Subject: Radio-controlled cargo rover for solar-park crews

We maintain solar parks, and our crews carry tools and spares by hand between the rows. We want a radio-controlled four-wheel rover with an open load box, 40 a year for our own depots. Aim for a build cost of about €9,000 each. There is no money for tooling that needs hundreds of units to pay back.

It must carry 100 kg in at least 100 litres, with the rim no higher than 700 mm for lifting over. It has to fit a 950 mm gate and a 1,350 mm van bay, pass under panels at 1,250 mm, and turn right round in a 1.7 m aisle. Empty, it may weigh 110 kg, because four people lift it into the van.

We need 1.5 m/s on the level. It must climb and park, loaded, on 15° ramps, and clear 120 mm stones. Reckon on two hours' work per charge at a mean 350 W. Our chargers are for 36 V packs (41 V, 4 A). It works outdoors in rain and mud, so IP54. The ground is full of dropped screws, and a puncture must not strand it.

Our handsets use 868 MHz and our video screens 5.8 GHz, so it needs a forward camera. If the radio link drops, it must stop. It also needs an emergency stop on the machine that works without any software.

When it is dead, a crew must be able to free it by hand without tools, push it, or tow it at 6 km/h. Our tow bridle hooks into two DIN 580 M10 eyes, 340 mm apart.

# The design

## What the brief asks of each wheel

The mass budget is 83 kg. Adding up the pieces gives nearer 95 kg, so I load everything for 95 + 100 = 195 kg, or 478 N a wheel.

- **Ramp:** 195 × 9.81 × sin 15° × 0.2 m / 4 = 25 N m a wheel, plus about 5 N m for rolling.
- **Turn on the spot:** with wheels at 395 and 366 mm from the centre, the driving share of the scrub is 395/538 = 0.73. That is 478 × 0.73 × 0.2 = 70 N m times friction: 56 N m on dry concrete (0.8), and 79 N m if the lugs bite (1.12).
- **Rough ground:** a rigid frame can rock onto one diagonal. One wheel then carries 956 N, and 765 N sideways at 0.8.

Turning, not climbing, sizes the drives.

## Turning round in a 1.7 m aisle

| Choice | Taken | Alternative at the brief's limits | Why it loses |
|---|---|---|---|
| Steering | Fixed wheels, two sides at different speeds: 1.46 m circle | Steered front wheels at 30° | Circle of about 4.6 m |
| Drive | Small motor, two gear stages | Gearless motor in the wheel | It must make 84 N m and its brake hold 25 N m; ahead of the gears, 3.1 and 0.9 N m do |
| Reduction | 71/12 × 59/12 = 29.1 | One stage from 12 teeth, module 1 | A 349 mm gear on the axle leaves 25 mm to the ground; 120 mm is asked |
| Walls and deck | Aluminium | Same thickness in steel | 15 kg more uses up the mass limit |
| Radio housings | Printed nylon | Moulded | Two moulds for 40 sets a year |

The wheelbase is 790 mm and the track 732 mm. A longer wheelbase would raise the turning torque.

## One drive unit for four corners

The motor is rated 2.2 N m, with 3.85 N m peak, at 2,100 rpm. Through 29.1 to 1 at 94 % that gives 60 and 105 N m at 72 rpm, or 1.5 m/s. A concrete turn asks 61 N m, so it may not go on without end. A biting turn asks 84 N m, within the peak while all four wheels bear.

The motor axis sits 35 mm from the axle, above it and toward the middle, so one unit fits every corner by turning it.

Two 6205 bearings, 41 mm between centres, carry the overhung wheel. On one diagonal the outer one bears (956 × 93.5 + 765 × 200) / 41 = 5.9 kN, and the gear force at peak torque can add 1.4 kN, against a static rating of about 7.8 kN. The 20 mm shaft end sees 196 N m there, or 250 MPa, and up to 290 MPa where the keyway begins, hence tempered 42CrMo4; fatigue at the keyway and the sharp shoulder is still to be worked out.

A spring-applied 2.5 N m brake on the rotor gives 73 N m at the wheel. A quarter turn of a lever lifts it for pushing. A greased cap overlaps the case nose by 9 mm and shields the hub seal from mud.

## A tyre that cannot go flat

I buy an airless 400 × 110 mm lug tyre. It cannot be stretched over a one-piece rim, so the rim is split: the outer half is welded to a 5 mm disc, and the inner half closes with six M5 screws. Thirty disc teeth drive the notched bead: 105 / 0.104 / 30 = 34 N each.

## Frame, legs and box

The frame is 970 × 560 mm, of 50 × 100 × 2 mm tube. The depth comes from what lies inside: cross member, tray, pad, 66 mm battery and strap leave 7.8 mm under the deck. Folded legs hang the axles 93 mm below it, with 140 mm of ground clearance. A doubler, a foot plate and a plate in each mitre stiffen the load path. With two wheels at peak torque, the end tube's floor over a leg comes to an estimated 231 MPa. S235 yields at 235, so the end tubes are S355: 355 / 231 = 1.5.

Walls 225 mm high put the rim at 618 mm and enclose about 117 litres. Ash rails on both sides of the sheet give a thick edge to reach over.

## Power, braking and the stop

The 36 V, 25 Ah pack holds 900 Wh, against 700 Wh asked. Four drives at peak draw 4 × 26 = 104 A; the pack gives 80 A lasting and 120 A for 10 s.

A loaded descent returns up to 743 W, which a full pack cannot take. A 1 ohm resistor burns 42² / 1 = 1,760 W in bursts. It sits on a finned sink that hangs under the frame, stores 130 kJ and sheds 350 W. At the full 743 W that lasts at most 130,000 / (743 − 350) = 330 s, then a thermostat stops the rover. Longer descents with a full pack need a larger sink or a lower speed, to be worked out and tested.

Two stop buttons in series break the one rail that feeds the contactor coil, brakes and gate drivers, so either closes the brakes by wire. The one behind the crossbar is hidden from the front. The other therefore sits in the front tube, 364 mm up, between tow eyes that stand 25 mm further out and shield it. Lost radio stops the rover through the controllers.

One 12 mm cable leaves each motor, hangs in a drip loop and plugs in under the tray. No cable crosses a turning joint. Three thin cables run up behind the handle posts.

## Pieces and how they are made

At 40 rovers, flat sheet, stock tube and turned parts need no dies. The gear cases would need machined bores even if cast, so 160 a year are milled from solid.

| Pieces | Material | Process | What it asks of the shape |
|---|---|---|---|
| Side tubes, cross members, handle tubes | S235 | saw, drill, weld | mitres, round holes |
| End tubes | S355 | saw, drill, weld | mitres, round holes |
| Legs, doublers, feet, brackets, wheel discs | S355 | laser, bend | flat blanks, straight bends |
| Walls, deck, tray, guard | 5052 | laser, bend | one thickness each |
| Rails | ash | rout | rounded front edges |
| Gear case, cover | 6061 | mill | the case's bearing bores all cut from its joint face |
| Motor can, shield, end plate | 6061 | turn, drill | concentric seats |
| Gears, rotor shaft and layshaft | 16MnCr5 | turn, hob, harden, grind | room for the hob |
| Output shaft; hub | 42CrMo4; C45 | turn, grind | keyed seats |
| Rim halves | S355, 1.5 mm | spin | one mandrel for both |
| Radio housings | PA12 | print | open back |
| Gaskets | foam | laser | flat rings |

Motors, brakes, bearings, tyres, battery, resistor, radios and connectors are bought.

## Building and mending it

1. Weld and coat the frame, then set its rivet nuts.
2. Hang the resistor under the front cross member.
3. Push each finished gearmotor into its leg from inboard, screw it from outside, and add hub and wheel.
4. Equip the tray on the bench, lower it in, and plug in the motors.
5. Close the deck; fit walls, handle, rails and radio housings.

A hatch reaches the blade fuses of drives and logic and the battery plug; the bolted main fuse and the charger's fuse lie under the deck. A tyre is changed with hand tools.

## Check against the brief

- **Payload 100 kg:** to be tested; end tubes, and drives on four wheels, carry it by the sums above, but the welds at the legs are unproven. The wheel bearings keep only 7.8 / 7.3 = 1.07 at a guessed friction; work out their life and a larger size.
- **Box and rim:** met, 117 litres (100 asked) and 618 mm (limit 700).
- **Size:** met, 842 wide (limit 950), 1,190 long (1,350), 1,104 mm high over the antenna (1,250).
- **Turning circle:** met on size, 1.46 m in 1.7 m; on one diagonal the turn can stall.
- **Mass:** met on estimate, 83 kg budget and 95 kg by pieces, limit 110; weigh the first.
- **Speed:** missed on a low pack, else to be tested; 1.5 m/s at the rated 36 V, with nothing in hand for a low pack. The motors need a faster winding; it draws more current, so drives, fuses and the load on the pack must be worked out again.
- **15° ramp:** met on torque, 30 N m against 60 driving, and 25 against 73 parked; grip in mud to be tested.
- **Ground clearance:** met, 140 mm at the legs for 120 mm stones.
- **Two hours at 350 W:** met, 2.6 h by capacity.
- **Charger:** met, 41 V, 4 A through a 7.5 A fuse.
- **IP54:** to be tested.
- **Punctures:** met, no air.
- **Radio, camera:** met on frequency, 868 MHz and 5.8 GHz; pairing with the crews' handsets and screens to be tested.
- **Stop on lost radio:** to be tested.
- **Emergency stop without software:** provided by wiring, with a button at each end; to be tested.
- **Freeing and towing:** missed; the levers free it without tools, but only by reaching under it, which is not safe on a ramp. The eyes are fitted; towing to be tested. I estimate a 10 km/h limit, set by the voltage the motors feed back.
- **Cost:** not costed; price every part against €9,000 before release. Stock tube, laser-cut sheet, printed housings and milled cases serve it.

Weak spots:

- The end tube's floor over a leg, at 231 MPa, lies beside welds. Work out their fatigue life and test this first, over many loaded turns, since stronger steel does not make a weld last longer.
- There is no suspension, so a wheel can lift. A turn on one diagonal asks 956 × 0.73 × 0.2 × 0.8 = 112 N m before rolling, above the 105 N m peak. The drives need more torque or the frame a pivot; neither is in the model yet.
- The brake levers sit 150 mm in under the frame, and all four must be turned; on a ramp the rover can then roll onto an arm. Cables must lead them to one grip on the handle, with a catch for towing, and the detents that hold the levers must go, so that the brakes close when the grip is let go. Its pull and travel have to be worked out.

The faster motor winding, the stronger drives or frame pivot, and the brake cables with their grip are not yet in the model that follows. All three changes must be made before a crew uses the rover.

design.py (build123d, millimetres) builds the pieces and their assembly, and ends with product, the parts list, where each made piece names the folder of its shop programs. Its other words: bodies: what moves as one, the first standing still; joins: how the copies of a body hold; joints: a tree, each at 0 in the pose drawn; holds_by: the pair that keeps a setting, or hand, or load; stops: copies that meet at the end of a range; couples: gears, screws, belts and cables; rolls: how it runs on the floor; cables: drawn only; order: each copy with the way it comes from, and how far; show: about six seconds of the product at work; along: threaded on before the wire is fixed; carries: the load of its use; yearly: how many are made in a year; spec: the ratings, loads, sizes and flows of such a product; drives: what moves each axis; tools: tool points with their payload; tolerances: datums, sizes and fits that matter, by piece. Part 1 of 4:

FILE: design.py
"""Four-wheel skid-steer cargo rover. X points forward, Y left, Z up; the origin lies on the floor amid the wheels."""

from math import acos, atan2, ceil, cos, degrees, hypot, pi, radians, sin, tan

from build123d import *


# Axles
AXLE_X, WHEEL_Y, TYRE_D, TYRE_W = 395, 366, 400, 110
AXLE_Z = TYRE_D / 2
CORNERS = {"front left": (1, 1), "front right": (1, -1), "rear left": (-1, 1), "rear right": (-1, -1)}
TREAD_TURNS = (50, 0, 18, 40)

# Chassis
LENGTH, WIDTH, FRAME_Z = 970, 560, 293
TUBE_W, TUBE_H, TUBE_T, TUBE_R = 50, 100, 2, 5
FRAME_TOP, FRAME_MID = FRAME_Z + TUBE_H, FRAME_Z + TUBE_H / 2
BAY_L, BAY_W = LENGTH - 2 * TUBE_W, WIDTH - 2 * TUBE_W
MITRE_PLATE, MITRE_T, MITRE_WINDOW = (61.5, 95.5, 5), 3, (44, 64, 8)  # a plate inside each mitre stiffens the corner above the leg
CROSS_W, CROSS_H, CROSS_T, CROSS_R, CROSS_X = 40, 20, 1.5, 3, 200  # two cross members carry the tray
EYE_Y, EYE_TURN, EYE_BOSS_D, EYE_THREAD, PLUG_Y, PLUG_HOLE = 170, 70, 20, 22, 227, 25
CONTROL_Y, CONTROL_Z, CONTROL_HOLE, CONTROL_ACCESS = 60, 364, 22.5, 40  # 22 mm panel controls in the rear face
OUTLET_YS, OUTLET_HOLE, OUTLET_ACCESS = {"video": 170, "radio": -205, "stop": 205}, 8.2, 25  # M8 sockets in the rear face for the handle's cables
CONTROL_LEAD, OUTLET_LEAD = 5, 3  # their leads enter the bay through grommets in the access holes
RIVET_HOLE, RIVET_FLANGE, POST_NUT_HOLE, POST_NUT_HEAD = 6, 1, 9, 11.4  # closed-end M4 and M6 rivet nuts
FLOAT_HOLE = 5.5  # over the M4 rivet nuts, whose holes are drilled in one jig after welding
LEG_X, LEG_L, LEG_W, LEG_H, LEG_T, LEG_R = 371, 182, 88, 153, 2, 6
FOOT_T = 1.5  # a plate welded under each leg closes it
DOUBLER_T = 4  # plate inside each leg, welded to its web and to the side tube
LEG_Y = WIDTH / 2 - 1
SEAM = 0.4

# Box
WALL_T, WALL_H = 2.5, 225
WALL_X, WALL_Y = LENGTH / 2 - WALL_T, WIDTH / 2 - WALL_T
WINDOW_L, WINDOW_H, WINDOW_R, WINDOW_PITCH = 135, 44, 4, 270
RAIL_H, RAIL_T, RAIL_EDGE, LONG_RAIL, END_RAIL = 43, 10, 2, 810, 268
LONG_BOLTS, END_BOLTS, SPARE_HOLES = (-383, -112, 112, 383), (-112, 112), ((157, 8), (203, 8), (247, 6))
BOLT_ROW, FOOT_PITCH = WALL_H - RAIL_H / 2, 180
BRACKET_LEG, BRACKET_W, BRACKET_T, BRACKET_HOLE = 22, 16, 3, 14
CORNER_ROWS = (25, 115, BOLT_ROW)
FOOT_ROW, FOOT_XS = RIVET_FLANGE + BRACKET_HOLE, (-2 * FOOT_PITCH, 0, 2 * FOOT_PITCH)

# Deck
SHEET, DECK_LAP, DECK_EDGE, DECK_R, GASKET_W, GASKET_T = 3, 22, 8, 6, 16, 1.5
DECK_L, DECK_W, DECK_Z = BAY_L + 2 * DECK_LAP, BAY_W + 2 * DECK_LAP, FRAME_TOP + RIVET_FLANGE
DECK_PITCH = 164
DECK_XS, DECK_YS = ([(k - (count - 1) / 2) * DECK_PITCH for k in range(count)] for count in (6, 2))
DECK_HOLES = [(x, s * (DECK_W / 2 - DECK_EDGE)) for s in (1, -1) for x in DECK_XS] + [(s * (DECK_L / 2 - DECK_EDGE), y) for s in (1, -1) for y in DECK_YS]
BEARER, BEARER_T, BEARER_L, BEARER_X = 25, 2, BAY_W - 8, 145
TAB_Y, TAB_W, TAB_H, TAB_R, FINGER_SLOT, FINGER_Z = 170, 80, 48, 8, (60, 22), 28  # a lifting tab at each end
HATCH_AT, HATCH_D, HATCH_HOLE, HATCH_DEPTH, HATCH_RIM = (255, 20), 150, 157, 12, 4  # over the blade fuses, within reach of the battery's plug

# Handle
BAR, BAR_T, BAR_R, BAR_Z, POST_FOOT = 20, 1.5, 2.5, 879, 300
POST_X, POST_Y, POST_BOLTS = -(LENGTH + BAR) / 2, WALL_Y - BRACKET_HOLE, (318, 350)
POST_SLEEVE, SCREW_SLEEVE = (12, 2.5), (8, 1.5)  # tubes as (diameter, wall) that keep the screws from crushing the handle
HANDLE_LEAD, LEAD_OFF, LEAD_PITCH, CLIP_ZS, RUBBER_GRIP = 4, 6, 5, (540, 680, 820), 0.3  # cables clipped behind the posts
OUTLET_L, ELBOW_H, ELBOW_L = 12, 17, 22  # M8 socket and angled plug, IEC 61076-2-104
STOP_BOX, STOP_EAR, STOP_LEAD = (64, 40, 27), 4, (42, -9, 18)  # emergency stop behind the crossbar
HOUSING_Y, HOUSING_D, HOUSING_T, HOUSING_R = 177, 50, 2.5, 2
RECEIVER_BOX, VIDEO_BOX = (106, 58), (140, 70)
BACK_T, BACK_INSET, BACK_NUT, BACK_BOSS_D, LEDGE, COLLAR_D, COLLAR_H = 3, 8.5, 40, 13, 4, 5.5, 1
VIDEO_OUTLET, RECEIVER_OUTLET, RECEIVER_ELBOW = (42, -16.5), (-14, -16.5), 35
LAMP_AT, LAMP_D, LAMP_DEPTH = (-2, -2), 2, 1.7  # thin spot through which the receiver's lamp shines
MAST_X, MAST_W, MAST_D, MAST_H, TEE_L, TEE_H, DIPOLE_L, DIPOLE_BODY, DIPOLE_DROOP = -12, 14, 10, 66, 62, 11, 164, 6, 7
TIE_NOTCH, TIE_NOTCH_X = (5, 1.5), 25  # for cable ties under the ends of the mast's head
HOOD_AT, HOOD_W, HOOD_H, HOOD_D, CAMERA, LENS_D, LENS_L = (-39, 15), 40, 25, 21, 19, 18, 22
SMA, AERIAL_H, AERIAL_HEAD_D, AERIAL_HEAD_H = 6.35, 190, 45, 29  # SMA 1/4-36

# Tray and what it carries
TRAY_GAP, TRAY_H, TRAY_T, TRAY_R, TRAY_Z = 3.5, 25, 2, 4, FRAME_Z + CROSS_H + RIVET_FLANGE
TRAY_L, TRAY_W, FLOOR = BAY_L - 2 * TRAY_GAP, BAY_W - 2 * TRAY_GAP, TRAY_Z + TRAY_T
TRAY_YS, CORNER_SEAL, TRAY_SEAL = (-190, 0, 190), 20, (12, 5)
TRAY_HOLES = [(s * CROSS_X, y) for s in (1, -1) for y in TRAY_YS]
PACK_L, PACK_W, PACK_H, PAD_T, PAD_SQUEEZE = 220, 360, 66, 3, 0.8
STRAP_Y, STRAP_W, STRAP_T, STRAP_FOOT, STRAP_X, STRAP_HOLE = 120, 30, 2, 24, 127, 5
PACK_STOP_Y, PACK_SOCKET, PACK_PLUG_Y, PACK_PLUG_L, PACK_POLES = PACK_W / 2 + 1, (12, 26, 10), -24, 30, 7
CHARGE_PORT_D, CHARGE_PORT_L, CHARGE_PLUG_L = 15, 12, 26
DUCT, DUCT_AT = (100, 30, 60), (65, 203)
STRAP_H = PAD_T - PAD_SQUEEZE + PACK_H
BASE_T, STUD_Z = 4, FLOOR + 21
FUSE_AT, LOGIC_FUSE_AT, CHARGE_FUSE_AT, FUSE_EARS, FUSE_STUDS = (160, 51), (262, 14), (-162, -110), 32, 15
CONTACTOR_AT, CONTACTOR_EARS, CONTACTOR_LUGS = (277, FUSE_AT[1] + FUSE_STUDS), 27, 30
BUS_X, BLOCK_Y, BUS_Y, BUS_EARS, BUS_PITCH, BUS_TOP, BLOCK_INLET = 274, -31, -70, 46, 13, FLOOR + 26, (44, 14)
BUS_STUDS = [(k - 2.5) * BUS_PITCH for k in range(6)]
GEAR_HOLES = ([(s * STRAP_X, t * STRAP_Y) for t in (1, -1) for s in (1, -1)] + [(0, s * (PACK_STOP_Y + BRACKET_HOLE)) for s in (1, -1)]
              + [(x, y + s * ears) for (x, y), ears in ((FUSE_AT, FUSE_EARS), (CHARGE_FUSE_AT, FUSE_EARS), (CONTACTOR_AT, CONTACTOR_EARS)) for s in (1, -1)]
              + [(x + s * ears, y) for (x, y), ears in ((LOGIC_FUSE_AT, FUSE_EARS), ((BUS_X, BLOCK_Y), BUS_EARS), ((BUS_X, BUS_Y), BUS_EARS)) for s in (1, -1)])
CLINCH_HOLE, STANDOFF_HOLE, STANDOFF_L, VENT_AT, VENT_HOLE = 5.4, 4.2, 7, (400, 70), 12.2
# M23 hybrid connectors; each motor's socket lies just past the middle, which leaves its cable room for a drip loop
SOCKET_THREAD, SOCKET_HOLE, SOCKET_BACK, NOSE_THREAD, SOCKET_NOSE, MOTOR_PLUG_END = 25, 25.2, 12, 23, 16, 60
SOCKET_XS, SOCKET_Y, RESISTOR_SOCKET, HYBRID_LEAD = (400, 358), -12, (140, -176), 12
BOARD, BOARD_T, BOARD_R, BOARD_X, BOARD_Y = (110, 80), 1.6, 3, 282, 165
CHOPPER, CHOPPER_AT = (80, 60), (385, -130)
BOARD_Z = TRAY_Z + STANDOFF_L
HEAT_PAD, HEAT_PAD_Y = (58, 22, 5.5), 14
DRIVE_PLUGS = {"supply": (-44, 20), "phases": (0, 34), "sensors": (49, 6), "brake": (39, 34), "bus in": (49, -22), "bus out": (37, -35)}
MAIN_PLUGS = {"supply": (-48, 20), "front stop": (-48, 10), "coil": (-48, 3), "stop": (-48, -9), "thermostat": (-48, -17.5), "interlock": (-48, -25.5), "video": (-10, 34), "bus left": (25, 34), "bus right": (36, -34), "radio": (10, -34),
              "chopper": (49, 8), "battery": (49, -14)}
CHOPPER_PLUGS = {"supply": (-19, 21), "resistor": (0, 21), "thermostat": (-4, -25), "command": (-18, -25)}

# Braking resistor on its heat sink, hung on spacers under the front cross member, between a heat shield and a slotted guard
RESISTOR, RESISTOR_FLANGE, RESISTOR_HOLES_AT, RESISTOR_LEAD_X = (76, 200, 16), (100, 2), (44, 78), 25
SINK_L, SINK_BASE, FINS, FIN_T, FIN_H, FIN_PITCH, FIN_R = 140, 4, 21, 2.4, 28, 12, 1  # the fins run in the direction of travel
SINK_W, FIN_GAPS = (FINS - 1) * FIN_PITCH + FIN_T, [(k + 1 - FINS / 2) * FIN_PITCH for k in range(FINS - 1)]
HANGER_X, HANGER_L, HANGER_STUD = 11, 25, 10
GUARD_T, GUARD_GAP, GUARD_FOOT, GUARD_SLOT, GUARD_RIB, GUARD_SCREW_Y, GUARD_GROMMET = 1.5, 10, 16, 6, 8, 100, 20
GUARD_X, GUARD_Y = SINK_L / 2 + GUARD_GAP + GUARD_T, ceil(SINK_W / 2 + GUARD_GAP + GUARD_T)
GUARD_H = HANGER_L + SINK_BASE + FIN_H + GUARD_GAP + GUARD_T
SHIELD_TOP = FRAME_Z - RIVET_FLANGE
GUARD_TOP = SHIELD_TOP - GUARD_T
SINK_TOP = GUARD_TOP - HANGER_L
RESISTOR_LEAD_Z = SINK_TOP + RESISTOR[2] / 2

# Gearmotor: Z runs outboard from the inner face of the leg's doubler, X from the axle to the motor
MOTOR_OFFSET, MOTOR_RISE, CAN_D, MOTOR_END = 35, 64, 102, -137
# Gears as (module, teeth, profile shift): 71/12 x 59/12 = 29.1 to 1
ROTOR_PINION, LAY_WHEEL, LAY_PINION, OUTPUT_GEAR, BACKLASH = (1, 12, 0.35), (1, 71, -0.35), (1.5, 12, 0.35), (1.5, 59, -0.35), 0.06
FAST_CENTRES, SLOW_CENTRES = (a[0] * (a[1] + b[1]) / 2 for a, b in ((ROTOR_PINION, LAY_WHEEL), (LAY_PINION, OUTPUT_GEAR)))
LAY_ANGLE = degrees(acos((MOTOR_OFFSET ** 2 + SLOW_CENTRES ** 2 - FAST_CENTRES ** 2) / (2 * MOTOR_OFFSET * SLOW_CENTRES)))
LAY, MOTOR = (SLOW_CENTRES * cos(radians(LAY_ANGLE)), SLOW_CENTRES * sin(radians(LAY_ANGLE))), (MOTOR_OFFSET, 0)
# Fits on the diameter: shield; gears and rotor; wheel bearings; small bearings; wheel hub, dowels and bonded journals; the can's spigot; stator and end plate
SHIELD_FIT, TIGHT, FIRM, SNUG, PUSH, PILOT, SLIP, END_FLOAT = 0.06, 0.03, 0.012, 0.008, 0.02, 0.04, 0.1, 0.3
# Sealed bearings as (bore, outside, width, shoulder of the inner ring)
WHEEL_BEARING, LAY_BEARING, FRONT_BEARING, REAR_BEARING = (25, 52, 15, 33.6), (12, 28, 8, 17.1), (15, 32, 9, 20.4), (12, 28, 8, 17.1)
# The outer rings are bonded in their bores with retaining compound, but for the layshaft's in the cover, which lifts off it
WHEEL_BORE, LAY_BORE, FRONT_BORE, REAR_BORE = (bearing[1] + 0.03 for bearing in (WHEEL_BEARING, LAY_BEARING, FRONT_BEARING, REAR_BEARING))
# Case and cover; the cover's screws go in from the mounting face, so that cover and motor come off as one
# The gears' grease and the sealant on the joint faces of case, cover and can are not drawn
CASE_FLOOR, CASE_JOINT, COVER_TOP, SPIGOT_TOP, BOSS_TOP, BOSS_D = -13, -45, -56, -60, -64, 42
NOSE_D, NOSE_END, MOUNT_R = 64, 57, 41
CASE_LOBES = [((0, 0), CAN_D / 2), (MOTOR, CAN_D / 2), (LAY, 40.5), ((-52, 0), 8.5)]
GEAR_ROOMS, RELIEF_D, PINION_HOLE, COVER_COUNTERBORE = [((0, 0), 46.5), (LAY, 37), (MOTOR, 33)], 21, 23.5, 9.5
COVER_SCREWS, COVER_SEAT, DOWELS, DOWEL_D, DOWEL_DEPTH = [(-52, 0), (-7, 51), (71, 21), (42, -38)], -5.5, [(-50, 9.5), (68, -21)], 4, 6.5
INNER_BEARING_Z, OUTER_BEARING_Z, CLIP_D, CLIP_T, CLIP_GROOVE = -8, 33, 55, 2, 2.15  # DIN 472 circlip for a 52 mm bore
LIP_Z = OUTER_BEARING_Z + WHEEL_BEARING[2]
HUB_SEAL, RELEASE_SEAL = (32, 45, 7), (8, 14, 4)  # radial seals as (shaft, bore, width)
# A cap on the hub overlaps the nose; the gap is packed with grease, and keeps mud and rain from the seal and its hardened journal
CAP_BORE, CAP_D, CAP_T, CAP_LAP, CAP_END_GAP, CAP_SIDE_GAP, CAP_FIT = 34, 69, 3, 9, 1.5, 0.75, 0.06
CAP_Z = NOSE_END + CAP_END_GAP
# Shafts and gears; keys to DIN 6885 as (width, height, length, depth in the shaft)
GEAR_KEY, HUB_KEY, SMALL_KEY, KEY_PLAY = (8, 7, 18, 4), (6, 6, 36, 3.5), (5, 5, 10, 3), 0.3
GEAR_BORE, GEAR_Z, GEAR_W, GEAR_HUB_Z, SHAFT_END_D, SHAFT_THREAD, HUB_KEY_Z = 26, -30.5, 16, -10.5, 20, 22, 76
OUTPUT_WINDOWS, LAY_WINDOWS, WINDOW_COUNT = (29.5, 15), (21, 15), 6  # lightening holes in the gears as (radius of their circle, diameter)
LAY_SEAT_D, LAY_WHEEL_Z, LAY_PINION_Z = 14, (-43.5, -32), (-32, -14)
ROTOR_PINION_Z, NECK_D, ROTOR_SEAT_D, STACK_Z, REAR_BEARING_Z, BRAKE_FLAT = (-44, -32), 10, 16, (-92, -68), -102, 5
GEAR_KEY_Z, LAY_KEY_Z, ROTOR_KEY_Z = (GEAR_Z + GEAR_HUB_Z - 0.5) / 2, sum(LAY_WHEEL_Z) / 2, sum(STACK_Z) / 2
# Motor, brake and encoder; the can's bores take spigot, stator, shield and end plate
CAN_BORES, CAN_END, SHIELD_Z, PILLAR_L = (95, 96, 97.5, 98), MOTOR_END + 3, (-107, -101), 25
PLATE_INSIDE, PLATE_SPIGOT, ORING_Z = SHIELD_Z[0] - PILLAR_L, CAN_END + 5.5, CAN_END + 2.5
STATOR_BORE, AIR_GAP, END_TURN, TIE_R, LEAD_R, PLATE_SCREW_R = 55, 0.5, 6, 44, 34.5, 35
GLAND_THREAD, GLAND_STUB, GLAND_BORE, GLAND_L = 20, 6, 13, 28
BRAKE_D, BRAKE_L, BRAKE_SCREW_R, ENCODER_SCREW_R = 60, 19, 26.5, 19
BRAKE_END, ORING_CORD, ORING_DEPTH, MAGNET_SEAT = SHIELD_Z[0] - BRAKE_L, 1.5, 1.2, (6.1, 1.5)
LEAD_SOCKET, LEAD_SOCKET_AT, LEAD_PLUG_H = (14, 28, 13), (-39, 0), 8  # the motor's cores part here when the end plate comes off
LEAD_PLUG_PLAY, LEAD_PLUG_DEPTH, LEAD_LATCH = 0.1, 8, (6, 0.6, 2)  # a barb, as (length, reach, height), holds the plug
# A quarter turn of the lever lifts the brake, and it stays lifted; a switch in the brake then locks that drive out
RELEASE_AT, RELEASE_REST, RELEASE_SWING, RELEASE_FLATS, RELEASE_THREAD, FINGER = (0, 22), 45, 90, 4.5, 6, (7, 3, 4)
LEVER_L, LEVER_T, LEVER_ENDS, LEVER_PLAY, LEVER_Z = 45, 3, (16, 10), 0.3, MOTOR_END - 6
FLUTES, FLUTE_RS, FLUTE_W, FLUTE_DEPTH = 16, (29, 42), 3, 1  # radial flutes in the end plate

# Wheel
UNIT_Y = LEG_Y - LEG_T - DOUBLER_T
WHEEL_Z = WHEEL_Y - UNIT_Y
# The rim's halves close on the tyre from each side: the outer one is welded to a centre disc, whose teeth drive the tyre's notched bead
DISC_T, DISC_D, DISC_WINDOWS, SPOKES, SPOKE_TURN = 5, 200, (72, 46), 6, 9
DISC_TEETH, TOOTH_W, TOOTH_TIP, BEAD_R, BEAD_W, BEAD_PLAY, TYRE_GRIP = 30, 5, 106, 101.5, 12, 0.2, 1
RIM_SCREW_R = 91.5  # the inner half is held by a white button head on each spoke, so that a tyre can be fitted and changed
RIM_T, RIM_BEND, PILOT_D, WHEEL_PCD, FLANGE_D, FLANGE_T, BARREL_D, HUB_TURN = 1.5, 4, 44, 70, 90, 8, 36, 10
RIM_SIDE = DISC_T / 2 + RIM_T
WHEEL_SEAT, HUB_END = WHEEL_Z - RIM_SIDE, WHEEL_Z + RIM_SIDE + 4
RIM_SEAT = [(102.5, 17), (109, 22), (111, 42), (125, 45), (127.5, 52)]  # from the wheel's middle plane
RIM_LINE = [(PILOT_D / 2, RIM_T / 2), (DISC_D / 2, RIM_T / 2), *[(r, z - DISC_T / 2) for r, z in RIM_SEAT]]
WASHER_D, WASHER_T, M8_WASHER_T, SPACER_D, SPACER_GUIDE = 52, 4, 1.6, 32, (51, 3)
LUGS, RIBS, TREAD_R, SHOULDER_R, LUG_END_R, LUG_DEPTH, LUG_DRAFT = 12, 6, 174, 166, 194, 45, 11
FLASH_W, FLASH_H = 1, 1  # the mould's seam round the middle of the tread
LUG_TOP = [(-19, 8), (-31, 57), (-13, 57), (1, 11), (32, 10), (37, 4)]
LUG_BLENDS = {0: 20, 3: 7}  # radii in its hollow corners
RIB_RS, RIB_WS = (130.5, 162.5), (7, 12)


def circle_of(radius, count, start=0, centre=(0, 0), span=360):
    """Places evenly spaced on a circle."""
    return [(centre[0] + radius * cos(a), centre[1] + radius * sin(a)) for a in (radians(start + span * k / count) for k in range(count))]


def four(x, y):
    """The corners of a rectangle about the origin."""
    return [(s * x, t * y) for s in (1, -1) for t in (1, -1)]


def tip(gear):
    """Radius over a gear's teeth."""
    return gear[0] * (gear[1] / 2 + 1 + gear[2])


MOUNT_HOLES, WHEEL_HOLES, TIE_HOLES = circle_of(MOUNT_R, 4), circle_of(WHEEL_PCD / 2, 4), circle_of(TIE_R, 4, 45)
RIM_HOLES = circle_of(RIM_SCREW_R, SPOKES, SPOKE_TURN)
BRAKE_HOLES, ENCODER_HOLES, PLATE_HOLES = circle_of(BRAKE_SCREW_R, 3, 30), circle_of(ENCODER_SCREW_R, 2), circle_of(PLATE_SCREW_R, 2, 90)
PITCH = {2: 0.4, 3: 0.5, 4: 0.7, 5: 0.8, 6: 1, 8: 1.25, 10: 1.5, 12: 1.5, 20: 1.5, 22: 1.5, 23: 1, 25: 1.5}
TAP_DRILL = {3: 2.5, 4: 3.3, 5: 4.2, 8: 6.8, 10: 8.5, 20: 18.5}
CLEAR = {2: 2.4, 3: 3.4, 4: 4.5, 5: 5.5, 6: 6.6, 8: 9}


def band(inner, outer, z0, z1, edge=0):
    """Half section of a plain ring, as corners (radius, z, chamfer)."""
    return [(inner / 2, z0, edge * bool(inner)), (outer / 2, z0, edge), (outer / 2, z1, edge), (inner / 2, z1, edge * bool(inner))]


def stepped(start, *steps):
    """Half section of a solid shaft from z = start, in steps of (diameter, z of its end, chamfer of its free edges)."""
    radii, points = [0, *(d / 2 for d, _, _ in steps), 0], [(0, start, 0)]
    for k, (_, end, edge) in enumerate(steps, 1):
        points += [(radii[k], points[-1][1], edge * (radii[k] > radii[k - 1])), (radii[k], end, edge * (radii[k] > radii[k + 1]))]
    return points + [(0, points[-1][1], 0)]


# Half sections of the turned pieces, anticlockwise from the bore's lower corner
OUTPUT_SHAFT = stepped(GEAR_Z - 3, (31, GEAR_Z, 0.3), (GEAR_BORE + TIGHT, GEAR_HUB_Z - 0.5, 0.3), (WHEEL_BEARING[0] + FIRM, LIP_Z - 0.5, 1), (SHAFT_END_D - PUSH, HUB_END - 1, 1))
LAYSHAFT = stepped(CASE_JOINT - LAY_BEARING[2], (LAY_BEARING[0] + SNUG, CASE_JOINT, 0.5), (LAY_SEAT_D + TIGHT, LAY_PINION_Z[0], 0.5), (2 * tip(LAY_PINION), LAY_PINION_Z[1], 0.3),
                   (LAY_SEAT_D + 1, CASE_FLOOR, 0), (LAY_BEARING[0] - PUSH, CASE_FLOOR + LAY_BEARING[2], 0.5))
# The rotor shaft's tail is longer than the stack, so that it enters the rear bearing before the magnets reach the stator
ROTOR_SHAFT = stepped(BRAKE_END, (REAR_BEARING[0] - PUSH, REAR_BEARING_Z + REAR_BEARING[2], 1), (ROTOR_SEAT_D + TIGHT, STACK_Z[1], 0.5), (19, BOSS_TOP, 0),
                      (FRONT_BEARING[0] + SNUG, BOSS_TOP + FRONT_BEARING[2], 0.2), (NECK_D, ROTOR_PINION_Z[0], 0), (2 * tip(ROTOR_PINION), ROTOR_PINION_Z[1], 0))
OUTPUT_BLANK = [(GEAR_BORE / 2, GEAR_Z, 0.8), (tip(OUTPUT_GEAR), GEAR_Z, 0.3), (tip(OUTPUT_GEAR), GEAR_Z + GEAR_W, 0.3), (21, GEAR_Z + GEAR_W, 0), (21, GEAR_HUB_Z, 0.5), (GEAR_BORE / 2, GEAR_HUB_Z, 0.8)]
LAY_BLANK = [(LAY_SEAT_D / 2, LAY_WHEEL_Z[0], 0.6), (tip(LAY_WHEEL), LAY_WHEEL_Z[0], 0.3), (tip(LAY_WHEEL), LAY_WHEEL_Z[1], 0.3), (LAY_SEAT_D / 2, LAY_WHEEL_Z[1], 0.6)]
GEAR_SPACER = band(WHEEL_BEARING[0] + 0.2, SPACER_D, 0, INNER_BEARING_Z - GEAR_HUB_Z, 0.3)
# A collar keeps the bearing spacer in the middle of the bore until the shaft passes
SPACER_L = OUTER_BEARING_Z - INNER_BEARING_Z - WHEEL_BEARING[2]
SPACER_COLLAR = band(SPACER_D, SPACER_GUIDE[0], (SPACER_L - SPACER_GUIDE[1]) / 2, (SPACER_L + SPACER_GUIDE[1]) / 2)
BEARING_SPACER = [(WHEEL_BEARING[0] / 2 + 0.1, 0, 0.8), (SPACER_D / 2, 0, 0.3), *[(r, z, 0.5 * (r > SPACER_D / 2)) for r, z, _ in SPACER_COLLAR], (SPACER_D / 2, SPACER_L, 0.3), (WHEEL_BEARING[0] / 2 + 0.1, SPACER_L, 0.8)]
MOTOR_CAN = [(CAN_BORES[3] / 2, CAN_END, 0.6), (CAN_D / 2, CAN_END, 0.3), (CAN_D / 2, COVER_TOP, 0.3), (CAN_BORES[0] / 2, COVER_TOP, 0.5), (CAN_BORES[0] / 2, STACK_Z[1], 0), (CAN_BORES[1] / 2, STACK_Z[1], 0),
             (CAN_BORES[1] / 2, SHIELD_Z[1], 0), (CAN_BORES[2] / 2, SHIELD_Z[1], 0), (CAN_BORES[2] / 2, SHIELD_Z[0], 0), (CAN_BORES[3] / 2, SHIELD_Z[0] - 1, 0)]
MOTOR_SHIELD = [(RELIEF_D / 2, SHIELD_Z[0], 0.3), ((CAN_BORES[2] + SHIELD_FIT) / 2, SHIELD_Z[0], 0.3), ((CAN_BORES[2] + SHIELD_FIT) / 2, SHIELD_Z[1], 0.3), (19, SHIELD_Z[1], 0), (19, REAR_BEARING_Z + REAR_BEARING[2], 0.5),
                (REAR_BORE / 2, REAR_BEARING_Z + REAR_BEARING[2], 0.5), (REAR_BORE / 2, REAR_BEARING_Z - END_FLOAT, 0), (RELIEF_D / 2, REAR_BEARING_Z - END_FLOAT, 0)]
END_PLATE = [(0, MOTOR_END, 0), (CAN_D / 2, MOTOR_END, 1), (CAN_D / 2, CAN_END, 0), ((CAN_BORES[3] - SLIP) / 2, CAN_END, 0), ((CAN_BORES[3] - SLIP) / 2, PLATE_SPIGOT, 0.5), (45, PLATE_SPIGOT, 0.3), (45, PLATE_INSIDE, 0), (0, PLATE_INSIDE, 0)]
ORING_GROOVE = band(CAN_BORES[3] - 2 * ORING_DEPTH, CAN_D, ORING_Z - 1, ORING_Z + 1)
HUB = [(SHAFT_END_D / 2, LIP_Z, 0.8), (HUB_SEAL[0] / 2, LIP_Z, 1), (HUB_SEAL[0] / 2, CAP_Z, 0), ((CAP_BORE + CAP_FIT) / 2, CAP_Z, 0.3), ((CAP_BORE + CAP_FIT) / 2, CAP_Z + CAP_T, 0), (BARREL_D / 2, CAP_Z + CAP_T, 0),
       (BARREL_D / 2, WHEEL_SEAT - FLANGE_T, 0), (FLANGE_D / 2, WHEEL_SEAT - FLANGE_T, 1), (FLANGE_D / 2, WHEEL_SEAT, 1), (PILOT_D / 2 - 0.3, WHEEL_SEAT, 0), (PILOT_D / 2 - 0.3, HUB_END, 1), (SHAFT_END_D / 2, HUB_END, 0.5)]
DIRT_CAP = [(CAP_BORE / 2, CAP_Z, 0), (NOSE_D / 2 + CAP_SIDE_GAP, CAP_Z, 0), (NOSE_D / 2 + CAP_SIDE_GAP, NOSE_END - CAP_LAP, 0.5), (CAP_D / 2, NOSE_END - CAP_LAP, 0.3), (CAP_D / 2, CAP_Z + CAP_T, 1), (CAP_BORE / 2, CAP_Z + CAP_T, 0.3)]
HUB_WASHER = [(CLEAR[8] / 2, 0, 0.5), (WASHER_D / 2, 0, 0.5), (WASHER_D / 2, WASHER_T, 1.2), (CLEAR[8] / 2, WASHER_T, 0.5)]
EYE_BOSS = band(0, EYE_BOSS_D - 0.2, -TUBE_W, 0, 0.5)
UP = (Align.CENTER, Align.CENTER, Align.MIN)


# Sketches and features that several pieces share

def chamfered(corners):
    """The points of an outline whose corners carry chamfers."""
    points = []
    for before, (r, z, *edge), after in zip(corners[-1:] + corners, corners, corners[1:] + corners[:1]):
        if any(edge):
            points += [(r + (q[0] - r) * edge[0] / hypot(q[0] - r, q[1] - z), z + (q[1] - z) * edge[0] / hypot(q[0] - r, q[1] - z)) for q in (before, after)]
        else:
            points.append((r, z))
    return points


def half_section(corners):
    with BuildSketch(Plane.XZ) as section:
        with BuildLine():
            Polyline(chamfered(corners), close=True)
        make_face()
    return section.sketch


def tube_section(plane, w, h, wall, r):
    with BuildSketch(plane) as section:
        RectangleRounded(w, h, r)
        RectangleRounded(w - 2 * wall, h - 2 * wall, r - wall, mode=Mode.SUBTRACT)
    return section.sketch


def strip_section(middle, thickness, bend):
    """Sheet of even thickness along a middle line with round bends."""
    with BuildSketch(Plane.XZ) as section:
        with BuildLine():
            FilletPolyline(middle, radius=bend)
        trace(line_width=thickness)
    return section.sketch


def tooth_spaces(gear, z):
    """What the hob takes from a gear blank; a tooth stands on +X."""
    module, teeth, shift = gear
    pressure, pitch = radians(20), module * teeth / 2
    base, root, top = pitch * cos(pressure), pitch + module * (shift - 1.25), tip(gear) + 0.1
    involute = lambda a: tan(a) - a
    half = (pi / 2 + 2 * shift * tan(pressure) - BACKLASH / module) / teeth + involute(pressure)
    low = max(base, root + 0.3 * module)
    flank = [(r, pi / teeth - half + involute(acos(base / r))) for r in (low + (top - low) * (k / 4) ** 1.5 for k in range(5))]
    foot = (root, max(flank[0][1] - 0.25 * module / root, 0.1 * module / root))
    at = lambda r, a: (r * cos(a), r * sin(a), z)
    edges = []
    for gap in ((2 * k + 1) * pi / teeth for k in range(teeth)):
        falling, rising = [at(r, gap - a) for r, a in flank[::-1]], [at(r, gap + a) for r, a in flank]
        corners = [falling[-1], at(root, gap - foot[1]), at(root, gap + foot[1]), rising[0]]
        edges += [Edge.make_spline(falling), *map(Edge.make_line, corners, corners[1:]), Edge.make_spline(rising), Edge.make_line(rising[-1], at(top, gap + 2 * pi / teeth - flank[-1][1]))]
    return Face(Wire.make_circle(top + 1, Plane.XY.offset(z)), [Wire(edges)])


def key_seat(key, shaft_d, z):
    """Floor of a closed keyway on the +X side of a shaft."""
    with BuildSketch(Plane.YZ.offset(shaft_d / 2 - key[3])) as seat:
        with Locations((0, z)):
            SlotOverall(key[2], key[0], rotation=90)
    return seat.sketch


def keyway_top(key, bore):
    return bore / 2 + key[1] - key[3] + KEY_PLAY


def hub_keyway(key, bore):
    with BuildSketch() as slot:
        Rectangle(keyway_top(key, bore), key[0], align=(Align.MIN, Align.CENTER))
    return slot.sketch


def case_rim():
    """The case's outline as (centre, radius, angle at which its arc starts, angle at which it ends), anticlockwise."""
    lobes = [CASE_LOBES[k] for k in (0, 1, 2, 0, 3)]
    normals = [atan2(q[1] - p[1], q[0] - p[0]) - acos((r - s) / hypot(q[0] - p[0], q[1] - p[1])) for (p, r), (q, s) in zip(lobes, lobes[1:] + lobes[:1])]
    return [(centre, r, a, a + (b - a) % (2 * pi)) for (centre, r), a, b in zip(lobes, normals[-1:] + normals, normals)]


def case_outline(z):
    arcs = [[(c[0] + r * cos(t), c[1] + r * sin(t)) for t in (a, (a + b) / 2, b)] for c, r, a, b in case_rim()]
    with BuildSketch(Plane.XY.offset(z)) as outline:
        with BuildLine():
            for arc, following in zip(arcs, arcs[1:] + arcs[:1]):
                ThreePointArc(arc)
                Line(arc[-1], following[0])
        make_face()
    return outline.sketch


def gear_room(z):
    with BuildSketch(Plane.XY.offset(z)) as room:
        for centre, radius in GEAR_ROOMS:
            with Locations(centre):
                Circle(radius)
    return room.sketch


def rounds(places, d, z0, z1, mode=Mode.SUBTRACT):
    """Holes, or with Mode.ADD bosses, along Z from z0 to z1."""
    with Locations(*[(x, y, (z0 + z1) / 2) for x, y in places]):
        Cylinder(d / 2, abs(z1 - z0), mode=mode)


def disc(d, z0, z1):
    rounds([(0, 0)], d, z0, z1, Mode.ADD)


def bore(d, z0, z1):
    rounds([(0, 0)], d, z0, z1)


def cross_holes(places, d, y0, y1):
    """Holes along Y from y0 to y1, at places (x, z)."""
    with Locations(*[(x, (y0 + y1) / 2, z) for x, z in places]):
        Cylinder(d / 2, abs(y1 - y0), rotation=(90, 0, 0), mode=Mode.SUBTRACT)


def tapped(places, size, z, depth):
    """Blind threads from the face at z; the tap drill runs two pitches further."""
    rounds(places, size, z, z + depth)
    rounds(places, TAP_DRILL[size], z, z + depth + 2 * PITCH[size] * depth / abs(depth))


def block(x, y, z0, z1, at=(0, 0), mode=Mode.ADD):
    with Locations((*at, (z0 + z1) / 2)):
        Box(x, y, abs(z1 - z0), mode=mode)


def hexagon(across, z):
    with BuildSketch(Plane.XY.offset(z)) as section:
        RegularPolygon(across / 2, 6, major_radius=False)
    return section.sketch


def rounded(x, y, r, z=0):
    with BuildSketch(Plane.XY.offset(z)) as outline:
        RectangleRounded(x, y, r)
    return outline.sketch


def folded_pan(x, y, depth, t, r):
    """A sheet with four flanges folded up; those across X close the corners."""
    out = r + t
    with BuildPart() as pan:
        block(x - 2 * out, y - 2 * out, 0, t)
        for turn, reach, run, wide in ((0, x, y, y), (180, x, y, y), (90, y, x, x - 2 * (t + SEAM)), (270, y, x, x - 2 * (t + SEAM))):
            side = strip_section([(0, t / 2), ((reach - t) / 2, t / 2), ((reach - t) / 2, depth)], t, r + t / 2)
            extrude(Rot(0, 0, turn) * side, run / 2 - out, both=True)
            with Locations(Rot(0, 0, turn)):
                block(t, wide, out, depth, ((reach - t) / 2, 0))
    return pan.part


# Chassis

def mitred_tube(length):
    """A side of the frame along X, with its outer face toward -Y."""
    with BuildPart() as tube:
        extrude(tube_section(Plane.YZ, TUBE_W, TUBE_H, TUBE_T, TUBE_R), length / 2 + 1, both=True)
        for s in (1, -1):
            split(bisect_by=Plane((s * (length - TUBE_W) / 2, 0, 0), z_dir=(-s, -1, 0)))
    return tube.part


DECK_NUT_Y = TUBE_W / 2 - DECK_LAP + DECK_EDGE
SIDE_TUBE_NUTS = [(x, DECK_NUT_Y) for x in DECK_XS] + [(x, WALL_T + BRACKET_HOLE - TUBE_W / 2) for x in FOOT_XS]
END_TUBE_NUTS = [(y, DECK_NUT_Y) for y in DECK_YS]
EYE_HOLES, PLUG_HOLES = [(s * EYE_Y, 0) for s in (1, -1)], [(s * PLUG_Y, 0) for s in (1, -1)]
FRONT_STOP_HOLE = [(0, CONTROL_Z - FRAME_MID)]  # the second emergency stop, between the eyes
CONTROL_HOLES, OUTLET_HOLES = ([(-y, CONTROL_Z - FRAME_MID) for y in ys] for ys in ((-CONTROL_Y, CONTROL_Y), OUTLET_YS.values()))
POST_NUT_HOLES = [(s * POST_Y, z - FRAME_MID) for s in (1, -1) for z in POST_BOLTS]


def make_side_tube():
    with BuildPart() as tube:
        add(mitred_tube(LENGTH))
        rounds(SIDE_TUBE_NUTS, RIVET_HOLE, 0, TUBE_H)
    return tube.part


def make_front_tube():
    with BuildPart() as tube:
        add(mitred_tube(WIDTH))
        rounds(END_TUBE_NUTS, RIVET_HOLE, 0, TUBE_H)
        cross_holes(EYE_HOLES, EYE_BOSS_D, -TUBE_W, TUBE_W)
        cross_holes(PLUG_HOLES, PLUG_HOLE, -TUBE_W, 0)
        cross_holes(FRONT_STOP_HOLE, CONTROL_HOLE, -TUBE_W, 0)
        cross_holes(FRONT_STOP_HOLE, CONTROL_ACCESS, 0, TUBE_W)
    return tube.part


def make_rear_tube():
    with BuildPart() as tube:
        add(mitred_tube(WIDTH))
        rounds(END_TUBE_NUTS, RIVET_HOLE, 0, TUBE_H)
        cross_holes(CONTROL_HOLES, CONTROL_HOLE, -TUBE_W, 0)
        cross_holes(CONTROL_HOLES, CONTROL_ACCESS, 0, TUBE_W)
        cross_holes(OUTLET_HOLES, OUTLET_HOLE, -TUBE_W, 0)
        cross_holes(OUTLET_HOLES, OUTLET_ACCESS, 0, TUBE_W)
        with Locations(Plane.XZ.offset(TUBE_W / 2)), Locations(*POST_NUT_HOLES):
            CounterSinkHole(POST_NUT_HOLE / 2, POST_NUT_HEAD / 2, 2 * TUBE_T, 90)
    return tube.part


def make_mitre_plate():
    """Stands in the side tube's mouth and ties its four walls together; the window clears the post nuts and vents the frame."""
    with BuildPart() as plate:
        with BuildSketch():
            RectangleRounded(*MITRE_PLATE)
            RectangleRounded(*MITRE_WINDOW, mode=Mode.SUBTRACT)
        extrude(amount=MITRE_T)
    return plate.part


HANGERS = four(HANGER_X, FIN_GAPS[-1])
CROSS_NUTS = [(y, x) for x, y in HANGERS]


def make_cross_member():
    """The holes below take the heat sink's nuts in the front member, and drain the rear one."""
    with BuildPart() as tube:
        extrude(tube_section(Plane.YZ, CROSS_W, CROSS_H, CROSS_T, CROSS_R), BAY_W / 2, both=True)
        rounds([(y, 0) for y in TRAY_YS], RIVET_HOLE, 0, CROSS_H)
        rounds(CROSS_NUTS, RIVET_HOLE, -CROSS_H, 0)
    return tube.part


def make_eye_boss():
    with BuildPart() as boss:
        revolve(half_section(EYE_BOSS), Axis.Z)
        tapped([(0, 0)], 10, 0, -EYE_THREAD)
    return boss.part


LEG_AXLE = (AXLE_X - LEG_X, AXLE_Z - FRAME_Z)
LEG_HOLES = [([LEG_AXLE], NOSE_D + 0.6), (circle_of(MOUNT_R, 4, 180 - MOTOR_RISE, LEG_AXLE), CLEAR[8])]


def make_leg():
    """A channel whose bends run through from top to bottom, so that it needs no relief."""
    side = (LEG_L - LEG_T) / 2
    with BuildPart() as leg:
        extrude(strip_section([(-side, LEG_W), (-side, LEG_T / 2), (side, LEG_T / 2), (side, LEG_W)], LEG_T, LEG_R + LEG_T / 2), LEG_H - FOOT_T, (0, -1, 0))
        for places, d in LEG_HOLES:
            rounds(places, d, 0, LEG_T)
    return leg.part


def make_mirrored_leg():
    with BuildPart() as leg:
        add(make_leg())
        mirror(about=Plane.YZ, mode=Mode.REPLACE)
    return leg.part


def make_leg_foot():
    """Follows the channel's outline; it is welded to web and both flanges, and ties them together."""
    with BuildPart() as foot:
        with BuildSketch() as outline:
            Rectangle(LEG_L, LEG_W, align=(Align.CENTER, Align.MIN))
            fillet(outline.vertices().group_by(Axis.Y)[0], LEG_R + LEG_T)
        extrude(amount=FOOT_T)
    return foot.part


def make_leg_doubler():
    """Reaches from the side tube to the bend of the leg's outer flange and to just above the foot; turned over, it suits the other hand."""
    flat_x, flat_y = LEG_L / 2 - LEG_T - LEG_R, LEG_H - LEG_T - LEG_R
    with BuildPart() as doubler:
        block(2 * (flat_x - LEG_AXLE[0]), flat_y, 0, DOUBLER_T, (LEG_AXLE[0], -flat_y / 2))
        for places, d in LEG_HOLES:
            rounds(places, d, 0, DOUBLER_T)
    return doubler.part


# Box and deck

def wall_holes(corner, feet, bolts):
    """Holes of a wall as (places, diameter), from the middle of its lower edge."""
    return [([(s * corner, row) for s in (1, -1) for row in CORNER_ROWS] + [(k * FOOT_PITCH, FOOT_ROW) for k in range(-feet, feet + 1)], CLEAR[4]), ([(x, BOLT_ROW) for x in bolts], CLEAR[6])]


LONG_WALL_HOLES, LONG_WINDOWS = wall_holes(WALL_X - BRACKET_HOLE, 2, LONG_BOLTS), (-WINDOW_PITCH, 0, WINDOW_PITCH)
END_WALL_HOLES = wall_holes(WALL_Y - BRACKET_HOLE, 1, END_BOLTS) + [([(x, BOLT_ROW), (-x, BOLT_ROW)], d) for x, d in SPARE_HOLES]
WINDOW_ROW = WALL_H - RAIL_H - WINDOW_H / 2 - 2


def wall(length, windows, holes):
    with BuildPart() as panel:
        with BuildSketch():
            Rectangle(length, WALL_H, align=(Align.CENTER, Align.MIN))
            with Locations(*[(x, WINDOW_ROW) for x in windows]):
                RectangleRounded(WINDOW_L, WINDOW_H, WINDOW_R, mode=Mode.SUBTRACT)
        extrude(amount=WALL_T)
        for places, d in holes:
            rounds(places, d, 0, WALL_T)
    return panel.part


def make_long_wall():
    return wall(2 * WALL_X, LONG_WINDOWS, LONG_WALL_HOLES)


def make_end_wall():
    return wall(WIDTH, [0], END_WALL_HOLES)


def rail(length, bolts):
    with BuildPart() as strip:
        block(length, RAIL_H, 0, RAIL_T)
        fillet(strip.edges().group_by(Axis.Z)[-1], RAIL_EDGE)
        rounds([(x, 0) for x in bolts], CLEAR[6], 0, RAIL_T)
    return strip.part


def make_long_rail():
    return rail(LONG_RAIL, LONG_BOLTS)


def make_end_rail():
    return rail(END_RAIL, END_BOLTS)


def make_bracket():
    half = BRACKET_T / 2
    with BuildPart() as bracket:
        extrude(strip_section([(BRACKET_LEG, half), (half, half), (half, BRACKET_LEG)], BRACKET_T, 3 * half), BRACKET_W / 2, both=True)
        fillet(bracket.edges().filter_by(Axis.Z).group_by(Axis.X)[-1] + bracket.edges().filter_by(Axis.X).group_by(Axis.Z)[-1], BRACKET_W / 2 - 1)
        for face in (Plane.XY * Pos(BRACKET_HOLE, 0), Plane.YZ * Pos(0, BRACKET_HOLE)):
            with Locations(face):
                bore(CLEAR[4], 0, BRACKET_T)
    return bracket.part


DECK_CUTS = [(DECK_HOLES, FLOAT_HOLE), ([HATCH_AT], HATCH_HOLE)]


def make_deck():
    tab_x = DECK_L / 2 + 1.5 * SHEET
    with BuildPart() as tab:
        extrude(strip_section([(DECK_L / 2 - SHEET, SHEET / 2), (tab_x, SHEET / 2), (tab_x, TAB_H)], SHEET, 1.5 * SHEET), TAB_W / 2, both=True)
        fillet(tab.edges().filter_by(Axis.X).group_by(Axis.Z)[-1], TAB_R)
        with BuildSketch(Plane.YZ.offset(tab_x)):
            with Locations((0, FINGER_Z)):
                SlotOverall(*FINGER_SLOT)
        extrude(amount=SHEET, both=True, mode=Mode.SUBTRACT)
    with BuildPart() as deck:
        extrude(rounded(DECK_L, DECK_W, DECK_R), SHEET)
        with PolarLocations(0, 2), Locations((0, TAB_Y)):
            add(tab.part)
        for places, d in DECK_CUTS:
            rounds(places, d, 0, SHEET)
    return deck.part


def make_deck_bearer():
    with BuildPart() as bearer:
        extrude(tube_section(Plane.YZ, BEARER, BEARER, BEARER_T, BEARER_T + 0.5), BEARER_L / 2, both=True)
    return bearer.part


GASKET_HOLE = 10


def make_deck_gasket():
    with BuildPart() as gasket:
        extrude(rounded(DECK_L, DECK_W, DECK_R), GASKET_T)
        extrude(rounded(DECK_L - 2 * GASKET_W, DECK_W - 2 * GASKET_W, DECK_R), GASKET_T, mode=Mode.SUBTRACT)
        rounds(DECK_HOLES, GASKET_HOLE, 0, GASKET_T)
    return gasket.part


# Handle

POST_HOLES = [([(0, z - BAR_Z) for z in POST_BOLTS], POST_SLEEVE[0] + 0.2), ([(0, FRAME_TOP + row - BAR_Z) for row in CORNER_ROWS[::2]], SCREW_SLEEVE[0] + 0.2)]
BAR_SCREWS = [(s * HOUSING_Y + t * BACK_NUT, 0) for s in (1, -1) for t in (1, -1)]


def make_left_post():
    """Hangs from the middle of its mitre; its front is +Y."""
    with BuildPart() as post:
        extrude(tube_section(Plane.XY.offset(BAR), BAR, BAR, BAR_T, BAR_R), POST_FOOT - BAR_Z - BAR)
        split(bisect_by=Plane((0, 0, 0), z_dir=(-1, 0, -1)))
        for places, d in POST_HOLES:
            cross_holes(places, d, -BAR, BAR)
    return post.part


def make_right_post():
    with BuildPart() as post:
        add(make_left_post())
        mirror(about=Plane.YZ, mode=Mode.REPLACE)
    return post.part


def sleeve(d, wall):
    return turned(band(d - 2 * wall, d, 0, BAR))


def make_post_sleeve():
    return sleeve(*POST_SLEEVE)


def make_screw_sleeve():
    return sleeve(*SCREW_SLEEVE)


def make_crossbar():
    with BuildPart() as bar:
        extrude(tube_section(Plane.YZ, BAR, BAR, BAR_T, BAR_R), POST_Y + BAR, both=True)
        for s in (1, -1):
            split(bisect_by=Plane((s * POST_Y, 0, 0), z_dir=(-s, 0, 1)))
        cross_holes(BAR_SCREWS, SCREW_SLEEVE[0] + 0.2, -BAR, BAR)
    return bar.part


LEDGE_Z = BACK_T + COLLAR_H


def back_screws(size):
    return [(s * (size[0] / 2 - BACK_INSET), t * (size[1] / 2 - BACK_INSET)) for s in (1, -1) for t in (1, -1)]


def housing(size):
    """A box along Z, open at the back, with a ledge for the gasket and a screw boss in each corner."""
    with BuildPart() as box:
        block(*size, 0, HOUSING_D)
        fillet(box.edges().filter_by(Axis.Z) + box.edges().group_by(Axis.Z)[-1], HOUSING_R)
        block(size[0] - 2 * HOUSING_T, size[1] - 2 * HOUSING_T, 0, HOUSING_D - HOUSING_T, mode=Mode.SUBTRACT)
        block(size[0] - 2 * HOUSING_T, size[1] - 2 * HOUSING_T, LEDGE_Z, LEDGE_Z + LEDGE)
        block(size[0] - 2 * (HOUSING_T + LEDGE), size[1] - 2 * (HOUSING_T + LEDGE), LEDGE_Z, LEDGE_Z + LEDGE, mode=Mode.SUBTRACT)
        rounds(back_screws(size), BACK_BOSS_D, LEDGE_Z, HOUSING_D - HOUSING_T, Mode.ADD)
        rounds(back_screws(size), COLLAR_D, BACK_T, LEDGE_Z, Mode.ADD)
        rounds(back_screws(size), 2.3, BACK_T, BACK_T + 9)
    return box.part


MAST_TOP, MAST_Z = RECEIVER_BOX[1] / 2 + MAST_H + TEE_H, MAST_D / 2 + BACK_T


def make_receiver_housing():
    with BuildPart() as box:
        add(housing(RECEIVER_BOX))
        rounds([LAMP_AT], LAMP_D, HOUSING_D - LAMP_DEPTH, HOUSING_D)
        block(MAST_W + 10, LEDGE, LEDGE_Z, HOUSING_D - HOUSING_T, (MAST_X, (RECEIVER_BOX[1] - LEDGE) / 2 - HOUSING_T))  # rib under the mast
        with Locations(Plane((MAST_X, MAST_TOP, MAST_Z), x_dir=(1, 0, 0), z_dir=(0, 1, 0))):
            block(MAST_W, MAST_D, -TEE_H - MAST_H, 0)
            block(TEE_L, MAST_D, -TEE_H, 0)
            block(TEE_L, DIPOLE_BODY + 0.4, -DIPOLE_BODY - 2, 0, mode=Mode.SUBTRACT)
            with GridLocations(2 * TIE_NOTCH_X, 0, 2, 1):
                block(TIE_NOTCH[0], MAST_D, -TEE_H, TIE_NOTCH[1] - TEE_H, mode=Mode.SUBTRACT)
            block(4, 2, -TEE_H - MAST_H, -TEE_H, (0, -MAST_D / 2), Mode.SUBTRACT)
            bore(4.5, -TEE_H - MAST_H - HOUSING_T - LEDGE, 0)
    return box.part


CAMERA_FACE = HOUSING_D + HOOD_D - HOUSING_T

CAMERA_SCREWS = [Plane((HOOD_AT[0] + s * (CAMERA / 2 + 7), HOOD_AT[1], CAMERA_FACE - 8), z_dir=(s, 0, 0)).location for s in (1, -1)]
SMA_PLACE = Plane((0, VIDEO_BOX[1] / 2, HOUSING_D / 2), x_dir=(1, 0, 0), z_dir=(0, 1, 0)).location


def make_video_housing():
    with BuildPart() as box:
        add(housing(VIDEO_BOX))
        with Locations(HOOD_AT):
            block(HOOD_W, HOOD_H, HOUSING_D, HOUSING_D + HOOD_D)
        fillet(box.edges().group_by(Axis.Z)[-1], HOUSING_R / 2)
        with Locations(HOOD_AT):
            block(CAMERA + 0.4, CAMERA + 0.4, HOUSING_D - HOUSING_T, CAMERA_FACE, mode=Mode.SUBTRACT)
            bore(LENS_D + 0.4, HOUSING_D, HOUSING_D + HOOD_D)
        with Locations(*CAMERA_SCREWS):
            bore(CLEAR[2], -8, 0)
            bore(4.6, 0, 5)
        with Locations(SMA_PLACE):
            bore(SMA + 0.35, -HOUSING_T, 0)
    return box.part


def back_outline(size):
    return rounded(size[0] - 2 * HOUSING_T - 0.6, size[1] - 2 * HOUSING_T - 0.6, 1)


def housing_back(size, outlet):
    """An aluminium plate that carries the radio module and takes its heat to the crossbar."""
    with BuildPart() as back:
        extrude(back_outline(size), BACK_T)
        rounds(circle_of(BACK_NUT, 2), CLINCH_HOLE, 0, BACK_T)
        rounds(back_screws(size), CLEAR[3], 0, BACK_T)
        rounds([outlet], OUTLET_HOLE, 0, BACK_T)
    return back.part


def housing_gasket(size):
    with BuildPart() as gasket:
        extrude(back_outline(size), GASKET_T)
        block(size[0] - 2 * (HOUSING_T + LEDGE), size[1] - 2 * (HOUSING_T + LEDGE), 0, GASKET_T, mode=Mode.SUBTRACT)
        rounds(back_screws(size), BACK_BOSS_D - 2, 0, GASKET_T, Mode.ADD)
        rounds(back_screws(size), COLLAR_D + 0.5, 0, GASKET_T)
    return gasket.part


def make_receiver_gasket():
    return housing_gasket(RECEIVER_BOX)


def make_video_gasket():
    return housing_gasket(VIDEO_BOX)


def make_receiver_back():
    return housing_back(RECEIVER_BOX, RECEIVER_OUTLET)


def make_video_back():
    return housing_back(VIDEO_BOX, VIDEO_OUTLET)


# Tray and boards

def corner_place(x, y, z):
    return [Pos(sx * x, sy * y, z) for sx, sy in CORNERS.values()]


def board_holes(size):
    return four(size[0] / 2 - 5, size[1] / 2 - 5)


DRIVE_BOARDS = [place * Rot(0, 0, 90 + 90 * sy) for place, (_, sy) in zip(corner_place(BOARD_X, BOARD_Y, BOARD_Z), CORNERS.values())]
MAIN_BOARD, CHOPPER_BOARD = Pos(-BOARD_X, 0, BOARD_Z), Pos(*CHOPPER_AT, BOARD_Z)
STANDOFFS = [tuple((board * Pos(hole)).position)[:2] for boards, size in (((*DRIVE_BOARDS, MAIN_BOARD), BOARD), ([CHOPPER_BOARD], CHOPPER)) for board in boards for hole in board_holes(size)]
MOTOR_SOCKETS = [(sx * SOCKET_XS[sy < 0], sy * SOCKET_Y) for sx, sy in CORNERS.values()]
TRAY_CUTS = [(TRAY_HOLES, FLOAT_HOLE), (GEAR_HOLES, CLINCH_HOLE), (STANDOFFS, STANDOFF_HOLE), ([*MOTOR_SOCKETS, RESISTOR_SOCKET], SOCKET_HOLE), ([VENT_AT], VENT_HOLE)]


def make_tray():
    with BuildPart() as tray:
        add(folded_pan(TRAY_L, TRAY_W, TRAY_H, TRAY_T, TRAY_R))
        for places, d in TRAY_CUTS:
            rounds(places, d, 0, TRAY_T)
    return tray.part


STRAP_SIDE = PACK_L / 2 + 1 + STRAP_T / 2
STRAP_LINE = [(STRAP_SIDE + STRAP_FOOT, STRAP_T / 2), (STRAP_SIDE, STRAP_T / 2), (STRAP_SIDE, STRAP_H + STRAP_T / 2)]


def make_battery_strap():
    with BuildPart() as strap:
        extrude(strip_section(STRAP_LINE + [(-x, z) for x, z in STRAP_LINE[::-1]], STRAP_T, 1.5 * STRAP_T), STRAP_W / 2, both=True)
        rounds(circle_of(STRAP_X, 2), STRAP_HOLE, 0, STRAP_T)
    return strap.part


def make_battery_pad():
    with BuildPart() as pad:
        extrude(rounded(PACK_L - 10, PACK_W - 10, 10), PAD_T)
    return pad.part


def bare_board(size):
    with BuildPart() as board:
        extrude(rounded(*size, BOARD_R), BOARD_T)
        rounds(board_holes(size), 3.2, 0, BOARD_T)
    return board.part


def make_drive_board():
    return bare_board(BOARD)


def make_main_board():
    return bare_board(BOARD)


def make_chopper_board():
    return bare_board(CHOPPER)


# Heat sink, shield and guard of the braking resistor

RESISTOR_HOLES, GUARD_HOLES = four(*RESISTOR_HOLES_AT), four(GUARD_X + GUARD_FOOT / 2, GUARD_SCREW_Y)
SHIELD_WALL, SHIELD_DROP, LEAD_DROP = 2 * (GUARD_X - GUARD_T - SEAM), GUARD_H - SEAM, SHIELD_TOP - RESISTOR_LEAD_Z
FLOOR_SLOT, SIDE_SLOT = GUARD_X - 1.5 * GUARD_RIB, GUARD_H - 2 * GUARD_RIB


def sink_section():
    with BuildSketch(Plane.YZ) as section:
        Rectangle(SINK_W, SINK_BASE, align=(Align.CENTER, Align.MAX))
        with GridLocations(FIN_PITCH, 0, FINS, 1):
            Rectangle(FIN_T, SINK_BASE + FIN_H, align=(Align.CENTER, Align.MAX))
        fillet(section.vertices(), FIN_R)
    return section.sketch


def make_heat_sink():
    """Hangs from its flat face; all its screws go in between the fins."""
    with BuildPart() as sink:
        extrude(sink_section(), SINK_L / 2, both=True)
        rounds(HANGERS + RESISTOR_HOLES, CLEAR[4], -SINK_BASE, 0)
    return sink.part


def make_heat_shield():
    """A bright roof between resistor and chassis; its two walls close the ends of the guard."""
    side, half = GUARD_Y - GUARD_T / 2, GUARD_T / 2
    with BuildPart() as shield:
        extrude(Rot(0, 0, 90) * strip_section([(-side, -SHIELD_DROP), (-side, -half), (side, -half), (side, -SHIELD_DROP)], GUARD_T, 3 * half), SHIELD_WALL / 2, both=True)
        fillet(shield.edges().filter_by(Axis.Y).group_by(Axis.Z)[0], 2 * GUARD_T)
        block(2 * (GUARD_X + GUARD_FOOT), 2 * (GUARD_Y - 2 * GUARD_T), -GUARD_T, 0)
        rounds(HANGERS, CLEAR[4], -GUARD_T, 0)
        rounds(GUARD_HOLES, CLINCH_HOLE, -GUARD_T, 0)
        cross_holes([(RESISTOR_LEAD_X, -LEAD_DROP)], GUARD_GROMMET, -GUARD_Y, GUARD_T - GUARD_Y)
    return shield.part


def guard_slots(length, *places):
    """Rows of slots along X, one before each gap between the fins."""
    with BuildSketch() as slots:
        with Locations(*[(x, y) for x in places for y in FIN_GAPS]):
            SlotOverall(length, GUARD_SLOT)
    return slots.sketch
